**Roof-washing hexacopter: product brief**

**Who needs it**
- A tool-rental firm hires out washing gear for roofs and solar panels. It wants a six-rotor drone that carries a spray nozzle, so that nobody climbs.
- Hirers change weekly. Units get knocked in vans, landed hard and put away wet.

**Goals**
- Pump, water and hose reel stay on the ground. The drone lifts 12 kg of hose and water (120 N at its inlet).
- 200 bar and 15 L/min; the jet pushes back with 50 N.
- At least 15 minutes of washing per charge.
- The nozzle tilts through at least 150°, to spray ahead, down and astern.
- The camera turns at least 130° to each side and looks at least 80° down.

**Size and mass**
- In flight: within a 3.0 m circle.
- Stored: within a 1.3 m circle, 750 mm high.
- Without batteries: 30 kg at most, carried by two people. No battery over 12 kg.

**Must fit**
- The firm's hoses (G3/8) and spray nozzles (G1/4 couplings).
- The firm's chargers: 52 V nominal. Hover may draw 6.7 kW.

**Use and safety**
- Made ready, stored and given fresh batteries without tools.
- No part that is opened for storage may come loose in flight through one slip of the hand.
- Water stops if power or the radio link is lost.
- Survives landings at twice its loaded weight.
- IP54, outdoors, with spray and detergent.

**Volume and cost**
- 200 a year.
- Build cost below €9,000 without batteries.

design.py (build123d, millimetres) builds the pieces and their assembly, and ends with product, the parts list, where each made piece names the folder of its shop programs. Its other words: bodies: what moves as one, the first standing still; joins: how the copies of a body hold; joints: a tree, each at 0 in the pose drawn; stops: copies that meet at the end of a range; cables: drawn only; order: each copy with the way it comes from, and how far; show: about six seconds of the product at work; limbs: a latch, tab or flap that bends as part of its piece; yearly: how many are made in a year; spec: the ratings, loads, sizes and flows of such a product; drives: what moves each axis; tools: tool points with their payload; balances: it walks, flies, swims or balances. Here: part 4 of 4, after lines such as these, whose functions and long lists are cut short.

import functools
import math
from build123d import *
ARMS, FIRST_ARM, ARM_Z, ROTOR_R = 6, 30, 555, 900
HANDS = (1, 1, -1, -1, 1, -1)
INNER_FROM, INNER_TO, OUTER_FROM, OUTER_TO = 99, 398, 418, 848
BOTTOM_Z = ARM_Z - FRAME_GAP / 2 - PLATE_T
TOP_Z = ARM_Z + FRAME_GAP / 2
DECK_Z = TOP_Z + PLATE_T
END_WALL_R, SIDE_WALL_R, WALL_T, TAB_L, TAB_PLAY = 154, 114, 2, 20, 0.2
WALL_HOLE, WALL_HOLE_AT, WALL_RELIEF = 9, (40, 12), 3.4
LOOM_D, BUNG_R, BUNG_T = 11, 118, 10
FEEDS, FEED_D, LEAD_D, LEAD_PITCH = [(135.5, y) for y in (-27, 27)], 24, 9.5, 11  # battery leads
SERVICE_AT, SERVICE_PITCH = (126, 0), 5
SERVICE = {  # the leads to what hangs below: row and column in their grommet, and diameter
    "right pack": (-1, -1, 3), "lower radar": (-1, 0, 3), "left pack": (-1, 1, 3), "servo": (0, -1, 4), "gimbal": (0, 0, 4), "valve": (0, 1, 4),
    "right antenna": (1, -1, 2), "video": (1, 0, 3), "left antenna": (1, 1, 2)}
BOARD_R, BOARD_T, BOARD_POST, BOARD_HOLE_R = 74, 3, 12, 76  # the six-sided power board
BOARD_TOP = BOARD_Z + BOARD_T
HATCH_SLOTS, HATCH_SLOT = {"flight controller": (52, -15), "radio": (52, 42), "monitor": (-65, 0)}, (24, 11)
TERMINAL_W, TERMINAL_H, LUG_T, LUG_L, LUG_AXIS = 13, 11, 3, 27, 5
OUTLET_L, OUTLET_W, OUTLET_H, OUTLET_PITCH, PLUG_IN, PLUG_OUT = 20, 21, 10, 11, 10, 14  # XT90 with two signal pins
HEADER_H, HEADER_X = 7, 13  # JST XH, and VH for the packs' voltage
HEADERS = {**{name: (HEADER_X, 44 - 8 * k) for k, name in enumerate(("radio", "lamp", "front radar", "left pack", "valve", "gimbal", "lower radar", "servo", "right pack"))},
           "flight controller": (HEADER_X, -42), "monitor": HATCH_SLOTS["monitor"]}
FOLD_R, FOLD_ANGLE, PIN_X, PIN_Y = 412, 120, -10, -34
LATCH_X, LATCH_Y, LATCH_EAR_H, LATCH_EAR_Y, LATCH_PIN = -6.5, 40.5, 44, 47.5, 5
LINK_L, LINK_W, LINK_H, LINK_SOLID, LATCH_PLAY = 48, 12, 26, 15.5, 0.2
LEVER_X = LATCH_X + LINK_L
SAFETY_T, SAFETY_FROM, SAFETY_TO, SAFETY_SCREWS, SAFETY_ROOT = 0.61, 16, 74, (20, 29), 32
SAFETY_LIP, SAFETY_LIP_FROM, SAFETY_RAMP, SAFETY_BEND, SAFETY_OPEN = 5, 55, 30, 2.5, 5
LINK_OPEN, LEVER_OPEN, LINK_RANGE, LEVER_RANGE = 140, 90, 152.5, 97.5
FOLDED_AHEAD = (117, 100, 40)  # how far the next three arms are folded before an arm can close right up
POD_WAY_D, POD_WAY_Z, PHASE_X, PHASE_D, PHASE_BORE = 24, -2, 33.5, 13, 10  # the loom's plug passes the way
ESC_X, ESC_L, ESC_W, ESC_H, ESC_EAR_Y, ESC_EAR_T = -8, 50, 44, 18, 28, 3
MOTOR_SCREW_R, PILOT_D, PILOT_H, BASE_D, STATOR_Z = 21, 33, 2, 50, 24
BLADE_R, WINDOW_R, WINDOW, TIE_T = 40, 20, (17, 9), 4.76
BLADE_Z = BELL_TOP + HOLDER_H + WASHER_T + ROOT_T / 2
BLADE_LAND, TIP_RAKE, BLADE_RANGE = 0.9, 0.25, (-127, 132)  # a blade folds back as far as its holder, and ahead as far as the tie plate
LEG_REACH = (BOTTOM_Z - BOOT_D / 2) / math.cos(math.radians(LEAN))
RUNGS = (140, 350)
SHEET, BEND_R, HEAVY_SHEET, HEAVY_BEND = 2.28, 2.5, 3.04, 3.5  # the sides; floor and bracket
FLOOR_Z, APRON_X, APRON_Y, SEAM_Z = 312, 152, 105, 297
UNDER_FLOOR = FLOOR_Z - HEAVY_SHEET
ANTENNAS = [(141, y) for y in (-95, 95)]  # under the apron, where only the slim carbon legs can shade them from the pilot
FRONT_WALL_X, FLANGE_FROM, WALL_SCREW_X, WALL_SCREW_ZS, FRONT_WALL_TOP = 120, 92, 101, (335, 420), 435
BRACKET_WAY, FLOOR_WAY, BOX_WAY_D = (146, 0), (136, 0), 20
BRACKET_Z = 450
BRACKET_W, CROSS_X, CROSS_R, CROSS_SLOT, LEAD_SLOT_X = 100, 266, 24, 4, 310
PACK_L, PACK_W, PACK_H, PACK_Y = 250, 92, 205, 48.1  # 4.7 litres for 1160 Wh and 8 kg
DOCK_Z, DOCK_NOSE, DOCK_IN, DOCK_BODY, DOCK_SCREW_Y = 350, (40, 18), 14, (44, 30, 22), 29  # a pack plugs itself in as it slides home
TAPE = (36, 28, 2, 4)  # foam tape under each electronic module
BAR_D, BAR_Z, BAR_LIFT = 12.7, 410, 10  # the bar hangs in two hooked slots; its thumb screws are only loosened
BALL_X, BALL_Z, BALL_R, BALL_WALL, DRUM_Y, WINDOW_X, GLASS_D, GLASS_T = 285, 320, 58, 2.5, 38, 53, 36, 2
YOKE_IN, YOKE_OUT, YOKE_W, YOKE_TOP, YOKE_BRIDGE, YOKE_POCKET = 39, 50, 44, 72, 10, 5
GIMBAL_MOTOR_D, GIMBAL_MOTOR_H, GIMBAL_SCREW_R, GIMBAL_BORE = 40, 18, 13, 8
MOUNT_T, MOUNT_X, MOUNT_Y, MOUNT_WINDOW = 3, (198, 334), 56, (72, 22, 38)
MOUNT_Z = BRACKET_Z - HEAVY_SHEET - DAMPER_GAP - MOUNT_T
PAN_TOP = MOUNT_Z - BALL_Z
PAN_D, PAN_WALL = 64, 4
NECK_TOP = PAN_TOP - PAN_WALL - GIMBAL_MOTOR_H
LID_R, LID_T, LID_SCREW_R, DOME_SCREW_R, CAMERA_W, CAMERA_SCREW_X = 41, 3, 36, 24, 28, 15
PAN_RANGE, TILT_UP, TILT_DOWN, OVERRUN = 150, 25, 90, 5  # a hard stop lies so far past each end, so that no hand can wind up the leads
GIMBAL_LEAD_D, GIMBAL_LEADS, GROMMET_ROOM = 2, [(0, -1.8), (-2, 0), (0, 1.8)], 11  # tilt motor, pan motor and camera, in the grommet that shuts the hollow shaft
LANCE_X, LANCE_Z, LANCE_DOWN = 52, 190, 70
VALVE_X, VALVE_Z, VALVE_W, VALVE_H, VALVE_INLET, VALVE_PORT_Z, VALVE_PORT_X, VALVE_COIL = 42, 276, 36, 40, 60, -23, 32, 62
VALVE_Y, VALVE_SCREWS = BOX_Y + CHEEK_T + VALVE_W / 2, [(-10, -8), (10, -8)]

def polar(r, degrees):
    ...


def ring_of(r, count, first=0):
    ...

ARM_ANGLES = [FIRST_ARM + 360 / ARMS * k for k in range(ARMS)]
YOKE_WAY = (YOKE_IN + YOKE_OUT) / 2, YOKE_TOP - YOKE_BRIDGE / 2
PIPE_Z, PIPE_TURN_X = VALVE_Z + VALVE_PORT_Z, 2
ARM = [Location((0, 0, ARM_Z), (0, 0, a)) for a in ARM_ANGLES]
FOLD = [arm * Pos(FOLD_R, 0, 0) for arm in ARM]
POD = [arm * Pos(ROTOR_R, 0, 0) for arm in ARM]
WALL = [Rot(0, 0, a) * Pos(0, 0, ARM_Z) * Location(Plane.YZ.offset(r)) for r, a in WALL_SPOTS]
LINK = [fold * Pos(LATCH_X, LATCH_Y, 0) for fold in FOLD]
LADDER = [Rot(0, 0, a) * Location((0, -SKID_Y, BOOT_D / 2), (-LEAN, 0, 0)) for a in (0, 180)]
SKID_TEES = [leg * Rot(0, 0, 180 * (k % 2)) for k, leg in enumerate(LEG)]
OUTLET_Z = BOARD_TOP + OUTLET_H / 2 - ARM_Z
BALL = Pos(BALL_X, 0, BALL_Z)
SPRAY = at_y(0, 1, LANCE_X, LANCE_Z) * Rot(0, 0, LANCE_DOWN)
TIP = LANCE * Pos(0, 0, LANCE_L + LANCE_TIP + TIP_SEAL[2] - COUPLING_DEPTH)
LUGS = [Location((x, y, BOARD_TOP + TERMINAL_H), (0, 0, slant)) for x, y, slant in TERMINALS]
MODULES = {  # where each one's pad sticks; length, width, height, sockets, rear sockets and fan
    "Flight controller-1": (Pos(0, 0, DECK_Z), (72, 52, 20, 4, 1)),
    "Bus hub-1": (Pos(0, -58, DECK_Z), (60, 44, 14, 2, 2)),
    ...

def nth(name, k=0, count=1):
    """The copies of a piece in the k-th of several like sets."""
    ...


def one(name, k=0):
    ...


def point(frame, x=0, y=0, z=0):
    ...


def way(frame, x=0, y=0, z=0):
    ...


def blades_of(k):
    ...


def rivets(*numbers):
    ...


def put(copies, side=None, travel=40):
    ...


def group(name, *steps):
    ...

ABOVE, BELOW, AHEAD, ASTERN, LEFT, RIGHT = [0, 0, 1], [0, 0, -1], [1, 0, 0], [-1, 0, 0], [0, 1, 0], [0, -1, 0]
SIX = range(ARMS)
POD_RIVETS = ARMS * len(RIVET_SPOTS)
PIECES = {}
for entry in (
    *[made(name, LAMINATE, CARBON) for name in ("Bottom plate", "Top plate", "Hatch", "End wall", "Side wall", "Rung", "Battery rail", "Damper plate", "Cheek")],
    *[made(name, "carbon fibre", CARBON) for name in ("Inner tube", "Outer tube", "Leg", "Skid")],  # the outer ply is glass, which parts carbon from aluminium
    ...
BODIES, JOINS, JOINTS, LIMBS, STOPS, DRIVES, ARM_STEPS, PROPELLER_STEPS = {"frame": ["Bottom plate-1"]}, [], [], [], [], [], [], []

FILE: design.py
for k in SIX:
    n, ahead, fold, pod = k + 1, [(k - step) % ARMS + 1 for step in (1, 2, 3, 4)], FOLD[k], POD[k]
    outward, inward, sideways = way(fold, 1), way(fold, -1), way(fold, 0, 1)
    outer_rings, inner_rings, washers = nth("Bearing outer ring", k, 2), nth("Bearing inner ring", k, 2), nth("Blade washer", k, 4)
    mine = lambda *names: [one(name, k) for name in names]
    BODIES[f"link {n}"] = [*mine("Latch link", "Lever pin", "Safety catch"), *nth("Catch screw", k, 2)]
    BODIES[f"lever {n}"] = mine("Latch lever", "Catch pin")
    BODIES[f"arm {n}"] = [*mine("Outer sleeve", "Outer tube", "Pod", "Latch screw", "Latch nut", "Pod cap", "Pod grommet", "Speed controller", "Pod cover", "Motor base", "Stator", "Wave washer"), *outer_rings, *rivets(POD_RIVETS + k),
                          *[copy for name, count in (("Hinge bush", 2), ("Pinch screw", 2), ("Barrel rivet", 2), ("Cap screw", 4), ("Controller screw", 2), ("Cover screw", 4), ("Motor screw", 4)) for copy in nth(name, k, count)]]
    BODIES[f"rotor {n}"] = [*mine("Bell", "Motor shaft", "Bearing spacer", "Retainer", "Retainer screw", "Rotor ring", "Magnets", "Blade holder", "Tie plate"), *inner_rings, *washers,
                            *[copy for name, count in (("Holder screw", 4), ("Blade bolt", 2), ("Disc spring", 2), ("Tie screw", 2)) for copy in nth(name, k, count)]]
    JOINS += [[*mine(a, b), how] for a, b, how in (
        ("Inner tube", "Inner sleeve", "glue"), ("Outer tube", "Outer sleeve", "clamp"), ("Outer tube", "Pod cap", "clamp"), ("Link pin", "Inner sleeve", "press"), ("Lever pin", "Latch link", "press"),
        ("Outer tube", "Outer sleeve", "glue"), ("Catch pin", "Latch lever", "press"), ("Tube bung", "Inner tube", "press"),
        ("Stator", "Motor base", "glue"), ("Motor shaft", "Bell", "press"), ("Rotor ring", "Bell", "glue"), ("Magnets", "Rotor ring", "glue"))]
    JOINS += [[*mine("Arm plug", "Arm socket"), "press"]]  # its sprung contacts hold the plug, and a hand pulls it
    JOINS += [[one("Arm socket", k), "Power board-1", "solder"], [one("Arm key", k), one("Root clamp", 2 * k), "press"]]
    JOINS += [[one("Inner tube", k), half, "clamp"] for half in nth("Root clamp", k, 2)]
    JOINS += [[bush, one("Outer sleeve", k), "press"] for bush in nth("Hinge bush", k, 2)]
    JOINS += [[outer_rings[0], one("Motor base", k), "press"]]
    # An arm folds once its latch is off and its blades are in, behind the neighbour that it swings toward.
    unlatched = {name: value for m in (n, *ahead) for name, value in ((f"lever {m}", LEVER_OPEN), (f"link {m}", LINK_OPEN), (f"blade {m}a", 90), (f"blade {m}b", -90))}
    folded = {f"fold {m}": angle for m, angle in zip(ahead, FOLDED_AHEAD)}
    JOINTS += [
        {"name": f"link {n}", "type": "hinge", "on": "frame", "moves": f"link {n}", "at": point(fold, LATCH_X, LATCH_Y), "axis": ABOVE, "range": [0, LINK_RANGE], "after": {f"lever {n}": LEVER_OPEN}},
        {"name": f"lever {n}", "type": "hinge", "on": f"link {n}", "moves": f"lever {n}", "at": point(fold, LEVER_X, LATCH_Y), "axis": ABOVE, "range": [0, LEVER_RANGE], "after": {f"catch {n}": SAFETY_OPEN},
         "holds_by": mine("Safety catch", "Catch pin")},
        {"name": f"fold {n}", "type": "hinge", "on": "frame", "moves": f"arm {n}", "at": point(fold, PIN_X, PIN_Y), "axis": BELOW, "range": [0, FOLD_ANGLE], "after": {**unlatched, **folded},
         "holds_by": mine("Latch lever", "Latch screw")},
        {"name": f"rotor {n}", "type": "hinge", "on": f"arm {n}", "moves": f"rotor {n}", "at": point(pod, z=STATOR_Z), "axis": [0, 0, HANDS[k]]},
    ]
    LIMBS.append({"name": f"catch {n}", "of": one("Safety catch", k), "box": [[SAFETY_ROOT, -LINK_W, -LINK_W], [SAFETY_TO + 1, 2 * LINK_W, 1]],
                  "at": point(LINK[k], SAFETY_ROOT, 0, -LINK_H / 2 - SAFETY_T), "axis": sideways, "range": [0, SAFETY_OPEN]})
    STOPS += [{"joint": f"fold {n}", "at": at, "between": mine("Outer sleeve", "Inner sleeve")} for at in (0, FOLD_ANGLE)]
    STOPS += [{"joint": f"lever {n}", "at": at, "between": mine("Latch lever", "Outer sleeve")} for at in (0, LEVER_RANGE)]
    STOPS += [{"joint": f"link {n}", "at": 0, "between": mine("Latch link", "Outer sleeve")}, {"joint": f"link {n}", "at": LINK_RANGE, "between": mine("Latch lever", "Inner sleeve")}]
    for letter, side, blade, bush, washer in zip("ab", (1, -1), blades_of(k), nth("Blade bush", k, 2), washers):
        BODIES[f"blade {n}{letter}"] = [blade, bush]
        JOINS.append([bush, blade, "press"])
        PROPELLER_STEPS.append(group(f"blade {n}{letter}", put(blade), put(bush, ABOVE, 20)))
        JOINTS.append({"name": f"blade {n}{letter}", "type": "hinge", "on": f"rotor {n}", "moves": f"blade {n}{letter}", "at": point(pod, 0, side * BLADE_R, BLADE_Z), "axis": ABOVE,
                       "range": sorted(HANDS[k] * angle for angle in BLADE_RANGE), "holds_by": [washer, blade]})
    DRIVES.append({"joint": f"rotor {n}", "by": mine("Stator", "Magnets"), "rated": 4, "peak": 8, "speed": 3400 * 6})
    ARM_STEPS += [
        # each rotor is cured and balanced to G6.3 before it meets its stator
        group(f"ring {n}", put(mine("Rotor ring")), put(mine("Magnets"), ABOVE, 30)),
        group(f"bell {n}", put(mine("Bell")), put(mine("Motor shaft"), ABOVE, 45), put(f"@ring {n}", BELOW)),
        group(f"motor {n}", put(mine("Motor base")), put([outer_rings[0], inner_rings[0]], BELOW, 15), put(mine("Bearing spacer", "Wave washer"), ABOVE, 25), put([outer_rings[1], inner_rings[1]], ABOVE, 15),
              put(mine("Stator"), ABOVE, 30), put(f"@bell {n}", ABOVE), put(mine("Retainer"), BELOW, 10), put(mine("Retainer screw"), BELOW, 15)),
        group(f"pod {n}", put(mine("Pod")), put(mine("Pod grommet"), ABOVE, 15), put(f"@motor {n}", ABOVE, 15), put(nth("Motor screw", k, 4), BELOW), put(mine("Speed controller"), BELOW),
              put(nth("Controller screw", k, 2), BELOW), put(mine("Pod cover"), BELOW, 15), put(nth("Cover screw", k, 4), BELOW, 15)),
        group(f"outer arm {n}", put(mine("Outer sleeve")), put(mine("Latch screw"), inward, 25), put(mine("Latch nut"), inward, 20), put(nth("Hinge bush", k, 2)[0], ABOVE, 25),
              put(nth("Hinge bush", k, 2)[1], BELOW, 25), put(mine("Outer tube"), outward, 70), put(nth("Barrel rivet", k, 2), BELOW, 20),
              put(nth("Pinch screw", k, 2), ABOVE), put(f"@pod {n}", outward, 60), put(mine("Pod cap"), ABOVE), put(nth("Cap screw", k, 4), ABOVE), put(rivets(POD_RIVETS + k), ABOVE, 15)),
        group(f"lever {n}", put(mine("Latch lever")), put(mine("Catch pin"), BELOW, 20)),
        group(f"arm {n}", put(mine("Inner sleeve")), put(mine("Inner tube"), inward, 80),
              *[put(rivets(8 * k + 2 * q, 8 * k + 2 * q + 1), way(fold * Rot(90 * q, 0, 0), z=1), 30) for q in range(4)],
              put(f"@outer arm {n}", outward, 30), put(mine("Hinge pin"), ABOVE, 70), put(mine("Hinge washer"), BELOW, 15), put(mine("Hinge nut"), BELOW, 15),
              put(mine("Latch link"), sideways, 25), put(mine("Link pin"), ABOVE, 50), put(f"@lever {n}", outward, 45), put(mine("Lever pin"), ABOVE, 45),
              put(mine("Safety catch"), BELOW, 20), put(nth("Catch screw", k, 2), BELOW, 20), put(mine("Tube bung"), inward, 35),
              put(one("Root clamp", 2 * k), BELOW, 30), put(mine("Arm key"), BELOW, 15), put(nth("Slit seal", k, 2), ABOVE, 30), put(one("Root clamp", 2 * k + 1), ABOVE, 30),
              put(one("Clamp screw", 2 * k), BELOW), put(one("Clamp screw", 2 * k + 1), ABOVE)),
    ]
    PROPELLER_STEPS += [
        group(f"propeller {n}", put(mine("Blade holder")), put(washers[:2], ABOVE, 15), *[put(f"@blade {n}{letter}", ABOVE, 25) for letter in "ab"], put(washers[2:], ABOVE, 15),
              put(nth("Disc spring", k, 2), ABOVE, 15), put(mine("Tie plate"), ABOVE, 15), put(nth("Blade bolt", k, 2), ABOVE, 40), put(nth("Tie screw", k, 2), ABOVE, 15)),
        put(f"@propeller {n}", ABOVE, 15), put(nth("Holder screw", k, 4), ABOVE),
    ]

LADDER_STEPS = []
for k, ladder in enumerate(LADDER):
    legs, up, ahead, astern = (2 * k, 2 * k + 1), way(ladder, z=1), way(ladder, 1), way(ladder, -1)
    steps = [put(one("Skid", k)), put(one("Skid tee", legs[0]), astern, 220), put(one("Skid tee", legs[1]), ahead, 220)]
    steps += [put(one("Tee rivet", leg), way(SKID_TEES[leg], 0, -1), 15) for leg in legs] + [put(nth("Leg", k, 2), up)]
    steps += [put(one(name, leg), way(SKID_TEES[leg], 0, side), 25) for leg in legs for name, side in (("Tee screw", -1), ("Tee nut", 1))]
    for level in (0, 1):
        rung, tees = one("Rung", 2 * k + level), [one("Rung tee", 2 * leg + level) for leg in legs]
        LADDER_STEPS.append(group(f"rung {2 * k + level + 1}", put(rung), put(tees[0], astern, 20), put(tees[1], ahead, 20)))
        steps.append(put(f"@rung {2 * k + level + 1}", up, LEG_REACH - RUNGS[level] + 20))
        JOINS += [[tee, tube, "glue"] for leg, tee in zip(legs, tees) for tube in (rung, one("Leg", leg))]
    steps += [put(nth("Tee rivet", k + 1, 4), way(ladder, 0, -1), 15), put(one("Skid boot", legs[0]), astern, 65), put(one("Skid boot", legs[1]), ahead, 65)]
    JOINS += [join for leg in legs for join in ([one("Skid tee", leg), one("Skid", k), "glue"], [one("Skid tee", leg), one("Leg", leg), "clamp"], [one("Skid boot", leg), one("Skid", k), "press"])]
    LADDER_STEPS += [group(f"ladder {k + 1}", *steps), put(f"@ladder {k + 1}", way(ladder, z=-1), 50), put(nth("Leg bolt", k, 2), ahead, 40), put(nth("Leg nut", k, 2), astern, 15)]

PAD_ON = ["Hatch-1"] * 4 + ["Top plate-1"] * 3 + ["End wall-1", "Box floor-1", "End wall-2", "Damper plate-1"]
MODULE_STEPS = [[put(one("Module pad", k), way(place, z=1), 20), put(copy, way(place, z=1), 25)] for k, (copy, (place, _)) in enumerate(MODULES.items())]
JOINS += [[one("Module pad", k), other, "glue"] for k, pair in enumerate(zip(MODULES, PAD_ON)) for other in pair]
JOINS += [[rail, wall, "glue"] for rail, wall in zip(nth("Battery rail", 0, 7), ["Box floor-1"] * 4 + ["Box side right-1", "Box side left-1", "Box floor-1"])]
JOINS += [[ring, panel, "snap"] for ring, panel in zip([*nth("Feed grommet", 0, 2), "Service grommet-1", *nth("Box grommet", 0, 2), *nth("Wall grommet", 0, 2), *nth("Pod grommet", 0, ARMS)],
                                                        ["Bottom plate-1"] * 3 + ["Camera bracket-1", "Box floor-1", *nth("End wall", 0, 2), *nth("Pod", 0, ARMS)])]
SEALED_WALLS = list(zip(nth("End wall", 0, 2) + nth("Side wall", 0, 4), nth("End seal", 0, 2) + nth("Side seal", 0, 4)))
WALL_STEPS = [step for k, (wall, foam) in enumerate(SEALED_WALLS) for step in (group(f"wall {k + 1}", put(wall), put(foam, way(WALL[k], z=-1), 10)), put(f"@wall {k + 1}", ABOVE, 60))]
JOINS += [[terminal, "Power board-1", "solder"] for terminal in nth("Battery terminal", 0, 4)]
JOINS += [[foam, wall, "glue"] for wall, foam in SEALED_WALLS]
JOINS += [[damper, plate, "snap"] for damper in nth("Damper", 0, 4) for plate in ("Damper plate-1", "Camera bracket-1")]
JOINS += [["Gimbal grommet-1", "Damper plate-1", "snap"]]
JOINS += [[one("Keeper pin", k), one(other, k), "press"] for k in range(4) for other in ("Damper", "Keeper washer")]
JOINS += [[cushion, "Bottom plate-1", "glue"] for cushion in nth("Battery cushion", 0, 2)]
JOINS += [["Gasket-1", "Top plate-1", "glue"], ["Battery bumper-1", "Camera bracket-1", "glue"], ["Window-1", "Camera drum-1", "glue"], ["Pivot outer ring-1", "Yoke-1", "glue"],
          ["Pivot pin-1", "Drum lid-1", "glue"], ["Pivot pin-1", "Pivot inner ring-1", "press"]]
JOINS += [["Feed pipe-1", unit, "crimp"] for unit in ("Valve-1", "Union body-1")]  # ferrules under nuts, which a spanner undoes
BODIES["yoke"] = ["Yoke-1", "Gimbal rotor-1", "Gimbal stator-2", "Pivot outer ring-1", *nth("Yoke screw", 0, 6), *nth("Yoke dome", 0, 2), *nth("Dome screw", 0, 4)]
BODIES["camera"] = ["Camera drum-1", "Gimbal rotor-2", "Window-1", "Drum lid-1", "Pivot pin-1", "Pivot inner ring-1", "Camera-1", *nth("Drum screw", 0, 3), *nth("Lid screw", 0, 3), *nth("Camera screw", 0, 2)]
BODIES["lance"] = ["Spray shaft-1", "Servo horn-1", "Lance-1", "Quick coupling-1", "Nozzle-1", "Union rotor-1", "Lance seal-1", "Tip seal-1", "Union seal-1", *nth("Horn screw", 0, 4)]
JOINTS += [
    {"name": "camera pan", "type": "hinge", "on": "frame", "moves": "yoke", "at": point(BALL, z=NECK_TOP), "axis": ABOVE, "range": [-PAN_RANGE, PAN_RANGE]},
    {"name": "camera tilt", "type": "hinge", "on": "yoke", "moves": "camera", "at": point(BALL), "axis": LEFT, "range": [-TILT_UP, TILT_DOWN]},
    {"name": "lance tilt", "type": "hinge", "on": "frame", "moves": "lance", "at": point(SPRAY), "axis": LEFT, "range": [-LANCE_DOWN, 180 - LANCE_DOWN]},
]
DRIVES += [
    {"joint": "camera pan", "by": ["Gimbal stator-1", "Gimbal rotor-1"], "rated": 0.1, "peak": 0.2, "speed": 90},
    {"joint": "camera tilt", "by": ["Gimbal stator-2", "Gimbal rotor-2"], "rated": 0.1, "peak": 0.2, "speed": 90},
    {"joint": "lance tilt", "by": ["Servo case-1", "Servo horn-1"], "rated": 2, "peak": 6, "speed": 200},
]

ORDER = [
    put("Bottom plate-1"), put([*nth("Feed grommet", 0, 2), "Service grommet-1"], ABOVE, 15),
    put(nth("Bracket stay", 0, 2), BELOW, 15), put(nth("Stay screw", 0, 2), ABOVE, 15), put(nth("Board post", 0, 6), ABOVE, 15), put(nth("Board screw", 0, 6), BELOW, 15),
    group("power", put("Power board-1"), put(nth("Battery terminal", 0, 4), ABOVE, 15), put(nth("Arm socket", 0, 6), ABOVE, 15)), put("@power", ABOVE, 15), put(nth("Hatch post", 0, 6), ABOVE, 15),
    put(nth("Cable lug", 0, 4), ABOVE, 15), put(nth("Terminal screw", 0, 4), ABOVE, 15),
    *ARM_STEPS, *[put(f"@arm {k + 1}", ABOVE, 50) for k in SIX],
    *[{"put": [one("Arm plug", k)], "path": [[*polar(PLUG_IN + 0.5, ARM_ANGLES[k]), 0], [0, 0, 60]]} for k in SIX],  # each plug comes out of its tube on the loom
    *WALL_STEPS,
    group("deck", put("Top plate-1"), put(nth("Spacer", 0, 6), BELOW, 15), put(nth("Spacer screw", 0, 6), ABOVE, 15), put(nth("Canopy post", 0, 8), ABOVE, 15), put(nth("Canopy screw", 0, 8), BELOW, 15)),
    put(nth("Leg pillar", 0, 8), ABOVE, 50), put("@deck", ABOVE, 60), put(nth("Frame bolt", 0, 24), ABOVE, 65), put(nth("Frame nut", 0, 24), BELOW, 15), put(nth("Spacer screw", 3, 2), BELOW, 15),
    put(nth("Leg socket", 0, 4), BELOW, 15), put(nth("Socket washer", 0, 16), ABOVE, 15), put(nth("Socket screw", 0, 16), ABOVE, 70),
    put("Hatch-1", ABOVE, 15), put(nth("Board screw", 1, 6), ABOVE, 15), put("Wall grommet-1", AHEAD, 15), put("Wall grommet-2", ASTERN, 15),
    put(["Box side right-1", "Box side left-1"], BELOW, 20), put(nth("Box bolt", 0, 4), BELOW, 20), put("Box floor-1", BELOW),
    group("bracket", put("Camera bracket-1"), put(nth("Battery dock", 0, 2), AHEAD, 30), put(nth("Dock screw", 0, 4), ASTERN, 15), put("Battery bumper-1", ASTERN, 15)), put("@bracket", AHEAD),
    put(nth("Bracket screw", 0, 2), LEFT, 15), put(nth("Bracket screw", 1, 2), RIGHT, 15), put(nth("Bracket nut", 0, 2), RIGHT, 15), put(nth("Bracket nut", 1, 2), LEFT, 15),
    put(nth("Stay screw", 1, 2), BELOW, 15), put(nth("Box grommet", 0, 2), ABOVE, 15), put(nth("Antenna", 0, 2), BELOW, 15), put(nth("Antenna nut", 0, 2), ABOVE, 15),
    put(nth("Box screw", 0, 2), RIGHT, 15), put(nth("Box screw", 1, 2), LEFT, 15), put(["Box nut-1", "Box nut-2"], LEFT, 15), put(["Box nut-6", "Box nut-7"], RIGHT, 15),
    group("washing head", put(["Servo case-1", "Servo horn-1"]), put(nth("Servo post", 0, 4), RIGHT, 50), put(nth("Servo screw", 0, 4), LEFT, 30), put("Cheek-1", RIGHT, 15), put(nth("Post screw", 0, 4), RIGHT, 15),
          put("Spray shaft-1", LEFT, 15), put(nth("Horn screw", 0, 4), LEFT, 20), *[put(copies, way(TIP, z=1), 15) for copies in ("Lance seal-1", "Lance-1", "Tip seal-1", ["Quick coupling-1", "Nozzle-1"])],
          put("Union seal-1", LEFT, 15), put(["Union rotor-1", "Union body-1"], LEFT, 15), put("Feed pipe-1", ABOVE, 20), put("Cheek-2", LEFT, 30),
          put(nth("Union washer", 0, 2), LEFT, 15), put(nth("Union screw", 0, 2), LEFT, 15), put("Valve-1", AHEAD, 15), put(nth("Valve screw", 0, 2), RIGHT, 15)),
    put("@washing head", BELOW, 60), put(nth("Cheek screw", 0, 3), RIGHT, 20), put(nth("Cheek screw", 1, 3), LEFT, 20),
    put(nth("Box nut", 0, 5)[2:], LEFT, 12), put(nth("Box nut", 1, 5)[2:], RIGHT, 12),
    put([*nth("Battery rail", 0, 4), "Battery rail-7"], ABOVE, 10), put("Battery rail-5", LEFT, 5), put("Battery rail-6", RIGHT, 5), put(nth("Battery cushion", 0, 2), BELOW, 15),
    *LADDER_STEPS,
    *[step for steps in MODULE_STEPS[:-1] for step in steps],
    # the pin is pressed in flush at the bench, with the inner ring on an anvil
    group("pivot", put(["Pivot inner ring-1", "Pivot outer ring-1"]), put("Pivot pin-1", LEFT, 10)),
    group("lid", put("Drum lid-1"), put("Camera-1", LEFT, 10), put(nth("Camera screw", 0, 2), RIGHT, 35)),
    group("ball", put("Camera drum-1"), put("Window-1", AHEAD, 10), put(["Gimbal stator-2", "Gimbal rotor-2"], LEFT, 25), put(nth("Drum screw", 0, 3), RIGHT, 70), put("@lid", RIGHT, 60), put(nth("Lid screw", 0, 3), RIGHT, 15)),
    group("gimbal", put("Yoke-1"), put(["Gimbal stator-1", "Gimbal rotor-1"], ABOVE, 10), put(nth("Yoke screw", 0, 3), BELOW, 30), put("@ball", BELOW, 110), put(nth("Yoke screw", 1, 3), LEFT, 20), put("@pivot", RIGHT, 30),
          put("Yoke dome-1", LEFT, 10), put("Yoke dome-2", RIGHT, 10), put(nth("Dome screw", 0, 2), LEFT, 15), put(nth("Dome screw", 1, 2), RIGHT, 15),
          put("Pan housing-1", ABOVE, 35), put("Damper plate-1", ABOVE, 10), put(nth("Pan screw", 0, 3), ABOVE, 15), put("Gimbal grommet-1", ABOVE, 15), *MODULE_STEPS[-1], put(nth("Damper", 0, 4), ABOVE, 10)),
    put("@gimbal", BELOW, 15), put(nth("Keeper pin", 0, 4), ABOVE, 40), put(nth("Keeper washer", 0, 4), BELOW, 12),
    put("Gasket-1", ABOVE, 50), put("Canopy-1", ABOVE, 70), put(nth("Canopy washer", 0, 8), ABOVE, 15), put(nth("Canopy screw", 1, 8), ABOVE, 15),
    *PROPELLER_STEPS,
    put(nth("Battery", 0, 2), ASTERN, 280), group("bar", put("Battery bar-1"), put("Thumb screw-1", RIGHT, 15), put("Thumb screw-2", LEFT, 15)),
    {"put": ["@bar"], "path": [[0, 0, BAR_LIFT], [-40, 0, 0]]},
]


def cable(d, finish, *route, frame=Location()):
    """A lead along corners, bent round each to three diameters; a body's name among them holds for what follows."""
    body, corners = "frame", []
    for entry in route:
        if isinstance(entry, str):
            body = entry
        else:
            corners.append((body, Vector(point(frame, *entry))))
    legs = [(b - a).normalized() for (_, a), (_, b) in zip(corners, corners[1:])]
    through = [(*corners[0], legs[0])]
    for (body, corner), come, go in zip(corners[1:], legs, legs[1:]):
        back = 3.1 * d * math.tan(math.radians(come.get_angle(go) / 2))
        through += [(body, corner - come * back, come), (body, corner + go * back, go)] if back > 1.5 else [(body, corner, (come + go).normalized())]
    through.append((*corners[-1], legs[-1]))
    return {"d": d, "finish": finish, "through": [[body, [round(v, 2) for v in at], [round(v, 3) for v in heading]] for body, at, heading in through]}


def socket_of(copy, k, out):
    """The floor of a module's k-th socket, and the corner that lies so far out from its case; out is negative at the rear."""
    (place, (length, _, height, *counts)), end = MODULES[copy], math.copysign(1, out)
    return [point(place, end * length / 2 + x, 10 * k - 5 * (counts[out < 0] - 1), TAPE[2] + height / 2) for x in (-4 * end, out)]


def from_board(header, z):
    return (*HEADERS[header], BOARD_TOP + HEADER_H), (*HEADERS[header], z)


def in_bundle(lead, at, z):
    row, column, _ = SERVICE[lead]
    return at[0] + SERVICE_PITCH * row, at[1] + SERVICE_PITCH * column, z


def to_the_front(lead, beside):
    """Above the battery leads and so far beside the hatch's post, then down through the plate."""
    z = HIGH_LANE if SERVICE[lead][0] == 0 else LOW_LANE
    return [*from_board(lead, z), (BOARD_HOLE_R, beside, z), in_bundle(lead, SERVICE_AT, z), in_bundle(lead, SERVICE_AT, BOTTOM_Z - 15)]


def through_bracket(lead, low=BRACKET_Z - 12):
    return [in_bundle(lead, BRACKET_WAY, z) for z in (BRACKET_Z + 15, low)]


def through_floor(lead, low):
    return [*through_bracket(lead), in_bundle(lead, FLOOR_WAY, FLOOR_Z + 15), in_bundle(lead, FLOOR_WAY, low)]


def from_radio(lead, k, out):
    plug, corner = socket_of("Radio-1", k, out)
    return [plug, corner, in_bundle(lead, SERVICE_AT, corner[2] + SERVICE_PITCH * (1 - SERVICE[lead][1])), in_bundle(lead, SERVICE_AT, BOTTOM_Z - 15)]


def through_wall(wall, copy):
    end, corner = socket_of(copy, 0, 8)
    return [point(WALL[wall], *WALL_HOLE_AT, z) for z in (-14, WALL_T / 2 + TAPE[2] + 7)] + [corner, end]


def into_gimbal(k):
    return [*socket_of("Gimbal controller-1", k, 8), point(BALL, *GIMBAL_LEADS[k], GIMBAL_Z - BALL_Z)]


# Rails and what hangs on them:
#   51.8 V (58.8 full), 130 A in hover and 390 A at full power: two 14S packs in parallel, each with its own fuse and protection, on 200 A docks; 25 mm2 leads
#     (195 A each at most) go to 250 A terminals on the power board. Each pack's gauge reports current, charge and temperature through its dock's data lead.
#     Six XT90 outlets, and in each arm a sheathed loom of two twisted 10 AWG cores and the motors' CAN pair, feed the 80 A controllers (22 A in hover, 65 A peak);
#     three 12 AWG phase leads go to each stator.
#   Four converters for up to 160 V (10, 10, 40 and 40 W), and the power module, each have a fuse of their own, so that no payload can take the flight controller's supply:
#   5 V, 1.3 A: flight controller, and through the bus hub both satellite receivers and the compass. The power module gives it a second 5 V.
#   12 V, 0.7 A: the radio, which has the camera's Ethernet lead and a coaxial lead to each antenna.
#   12 V, 2.9 A: both radars, lamp, gimbal controller (pan motor, tilt motor, their encoders, camera), and the valve through a MOSFET.
#   12 V, 3 A at stall: the lance's servo with its own encoder. Payload and packs share a second CAN bus, apart from the motors'.
#   Lost link: the valve shuts, and the aircraft hovers, returns and lands by itself. Only the pilot's guarded stop, or disarming after landing, stops the six
#     controllers. The valve is shut without current; drawing the packs isolates everything.
RED, BLACK, SIGNAL = "red rubber", "black rubber", "grey rubber"
LEAD_Z, LOW_LANE, HIGH_LANE, GIMBAL_Z = BOARD_TOP + TERMINAL_H + LUG_AXIS, TOP_Z - 8, TOP_Z - 3.5, MOUNT_Z + MOUNT_T + TAPE[2] + 5.5
DOCK_X, DOCK_TOP = FRONT_WALL_X + HEAVY_SHEET, DOCK_Z + DOCK_BODY[1] / 2
CABLES = []

for lug, (side, outer) in zip(LUGS, ((-1, 1), (-1, -1), (1, -1), (1, 1))):
    (x, feed), apart = FEEDS[side > 0], side * outer * LEAD_PITCH / 2
    dock, beside, throat = side * PACK_Y + apart, side * (BRACKET_W / 2 + 15) + apart, side * (13.4 + outer * LEAD_D / 2)
    CABLES.append(cable(LEAD_D, BLACK if outer > 0 else RED, (x, dock, DOCK_TOP), (x, dock, DOCK_TOP + 15), (x, beside, BRACKET_Z - 20), (x, beside, BRACKET_Z + 15), (x, feed + apart, BOTTOM_Z - 16),
                        (x, feed + apart, LEAD_Z), (INNER_FROM + 1, throat - side * (outer > 0), LEAD_Z), point(lug, LUG_L + 10, 0, LUG_AXIS), point(lug, LUG_L, 0, LUG_AXIS)))
for k in SIX:
    arm = f"arm {k + 1}"
    # The loom lies in an open coil on both sides of the fold; this gives the 61 mm that folding draws, and takes them back
    inner, outer = ([(start + 20 * n, *polar(12.5, 60 * n)) for n in range(count)] for start, count in ((BUNG_R + 70, 8), (OUTER_FROM + 70, 15)))
    CABLES.append(cable(LOOM_D, BLACK, (BOARD_R + PLUG_OUT, 0, OUTLET_Z), (INNER_FROM, 0, OUTLET_Z), (BUNG_R - 8, 0, 0), (BUNG_R + 25, 0, 0), *inner, (FOLD_R - 40, 0, 0), arm, (FOLD_R + 30, 0, 0),
                        *outer, (OUTER_TO - 30, 0, POD_WAY_Z), (ROTOR_R + ESC_X - ESC_L / 2, 0, POD_WAY_Z), frame=ARM[k]))
    CABLES += [cable(4.5, BLACK, arm, (ESC_X + ESC_L / 2, 2.5 * y, -7.5), (PHASE_X + x, y, -7.5), (PHASE_X + x, y, STATOR_Z - 3), frame=POD[k]) for x, y in ring_of(2.6, 3)]
CABLES += [
    cable(3, BLACK, *from_board("flight controller", HIGH_LANE), (*HATCH_SLOTS["flight controller"], HIGH_LANE), *socket_of("Flight controller-1", 0, 16)[::-1]),
    cable(3, BLACK, *from_board("radio", LOW_LANE), (*HATCH_SLOTS["radio"], LOW_LANE), *socket_of("Radio-1", 0, 17)[::-1]),
    cable(3, RED, from_board("monitor", 0)[0], *socket_of("Power module-1", 0, 11)[::-1]),
    cable(3, BLACK, *socket_of("Power module-1", 1, 11), socket_of("Flight controller-1", 0, -1)[0]),
    cable(3, SIGNAL, *socket_of("Flight controller-1", 1, 28), *socket_of("Bus hub-1", 1, 34)[::-1]),
    cable(3, SIGNAL, *socket_of("Flight controller-1", 3, 28), *socket_of("Radio-1", 1, 29)[::-1]),
    cable(3, SIGNAL, *socket_of("Bus hub-1", 0, 12), *socket_of("Satellite receiver-1", 0, 20)[::-1]),
    cable(3, SIGNAL, *socket_of("Bus hub-1", 1, -60), (-90, 85, DECK_Z + 9), *socket_of("Satellite receiver-2", 0, 20)[::-1]),
    cable(3, SIGNAL, socket_of("Bus hub-1", 0, -1)[0], *socket_of("Compass-1", 0, 45)[::-1]),
    cable(3, BLACK, *from_board("front radar", HIGH_LANE), (100, 17, HIGH_LANE), *through_wall(0, "Radar-1")),
    cable(3, BLACK, *from_board("lamp", LOW_LANE), (-BOARD_HOLE_R, 10, LOW_LANE), *through_wall(1, "Status lamp-1")),
    cable(4, BLACK, *to_the_front("servo", -8), *through_floor("servo", 275), (LANCE_X, -80, 275), (LANCE_X, -80, LANCE_Z + 49.5)),
    cable(3, BLACK, *to_the_front("lower radar", -6), *through_floor("lower radar", UNDER_FLOOR - 14), *socket_of("Radar-2", 0, 12)[::-1]),
    cable(4, BLACK, *to_the_front("valve", 11), *through_floor("valve", PIPE_Z), (VALVE_X + VALVE_COIL + 16, VALVE_Y, PIPE_Z), (VALVE_X + VALVE_COIL, VALVE_Y, PIPE_Z)),
    cable(4, BLACK, *to_the_front("gimbal", 6), *through_bracket("gimbal", GIMBAL_Z - 6), *socket_of("Gimbal controller-1", 0, -25)[::-1]),
    cable(3, SIGNAL, *from_radio("video", 3, 50), *through_bracket("video", GIMBAL_Z - 2), *socket_of("Gimbal controller-1", 1, -25)[::-1]),
]
for side, name, antenna in zip((-1, 1), ("right", "left"), ANTENNAS):
    beside = side * (BRACKET_W / 2 + 6)
    CABLES += [
        cable(3, SIGNAL, *to_the_front(f"{name} pack", 12 * side), (DOCK_X + 4, beside, BRACKET_Z + 10), (DOCK_X + 4, beside, DOCK_TOP)),
        cable(2, BLACK, *from_radio(f"{name} antenna", 3 + side, 50 + 8 * side), (DOCK_X + 4, antenna[1], BRACKET_Z), (*antenna, FLOOR_Z + 30), (*antenna, UNDER_FLOOR + 9)),
    ]
for k, x, end in ((0, -1.1, ["yoke", (BALL_X - 1.1, YOKE_IN - 3, BALL_Z + 2)]), (2, 1.1, ["camera", (BALL_X + 1.1, CAMERA_W / 2, BALL_Z)])):
    yoke = [(*GIMBAL_LEADS[k], NECK_TOP - 2), (x, 0, YOKE_WAY[1]), (x, YOKE_WAY[0] - 22, YOKE_WAY[1]), (x, YOKE_WAY[0] - 6.5, YOKE_WAY[1] - 6.5), (x, YOKE_WAY[0], YOKE_WAY[1] - 22), (x, YOKE_WAY[0], 19),
            (x, YOKE_OUT - 1, 11), (x, YOKE_OUT - 1, 0)]
    CABLES.append(cable(GIMBAL_LEAD_D, BLACK, *into_gimbal(k), "yoke", *[point(BALL, *corner) for corner in yoke], *end))
CABLES.append(cable(GIMBAL_LEAD_D, BLACK, *into_gimbal(1), point(BALL, *GIMBAL_LEADS[1], PAN_TOP - PAN_WALL), point(BALL, -GIMBAL_BORE / 2, 0, PAN_TOP - PAN_WALL - 6)))


def spun(turns):
    return {f"rotor {k + 1}": 360 * turns for k in SIX}


product = {
    "name": "Folding hexacopter for roof washing",
    "yearly": 200,
    "pieces": PIECES,
    "bodies": BODIES,
    "joins": JOINS,
    "joints": JOINTS,
    "limbs": LIMBS,
    "stops": STOPS,
    "drives": DRIVES,
    "tools": [{"on": "Valve-1", "at": [VALVE_X, VALVE_Y, VALVE_Z - VALVE_INLET], "payload_kg": 12}],  # the hose and its water hang from the inlet
    "balances": True,
    "cables": CABLES,
    "order": ORDER,
    "show": [
        {"move": {**spun(2), "camera tilt": 45, "lance tilt": -55}, "seconds": 1.5, "steady": True},
        {"move": {**spun(5), "camera pan": 60, "camera tilt": 75, "lance tilt": 45}, "seconds": 1.5, "steady": True},
        {"move": {**spun(8), "camera pan": -60, "camera tilt": 45, "lance tilt": -55}, "seconds": 1.5, "steady": True},
        {"move": {**spun(10), "camera pan": 0, "camera tilt": 0, "lance tilt": 0}, "seconds": 1.5, "steady": True},
    ],
    "spec": {
        "grams": 41000,
        "volts": 52, "watts": 6700, "ip": 54,
        "mates": [["Valve-1", "G3/8"], ["Lance-1", "G1/4"]],
        "flows": [{"of": "water", "bar": 200, "in": [VALVE_X, VALVE_Y, VALVE_Z - VALVE_INLET + 2], "out": point(TIP, z=40), "bore": 4}],
        "loads": [{"on": "Valve-1", "newtons": 120, "way": BELOW}, {"on": "Nozzle-1", "newtons": 50, "way": way(TIP, z=-1)}, {"on": "Pod-1", "newtons": 173, "way": ABOVE}],
    },
}
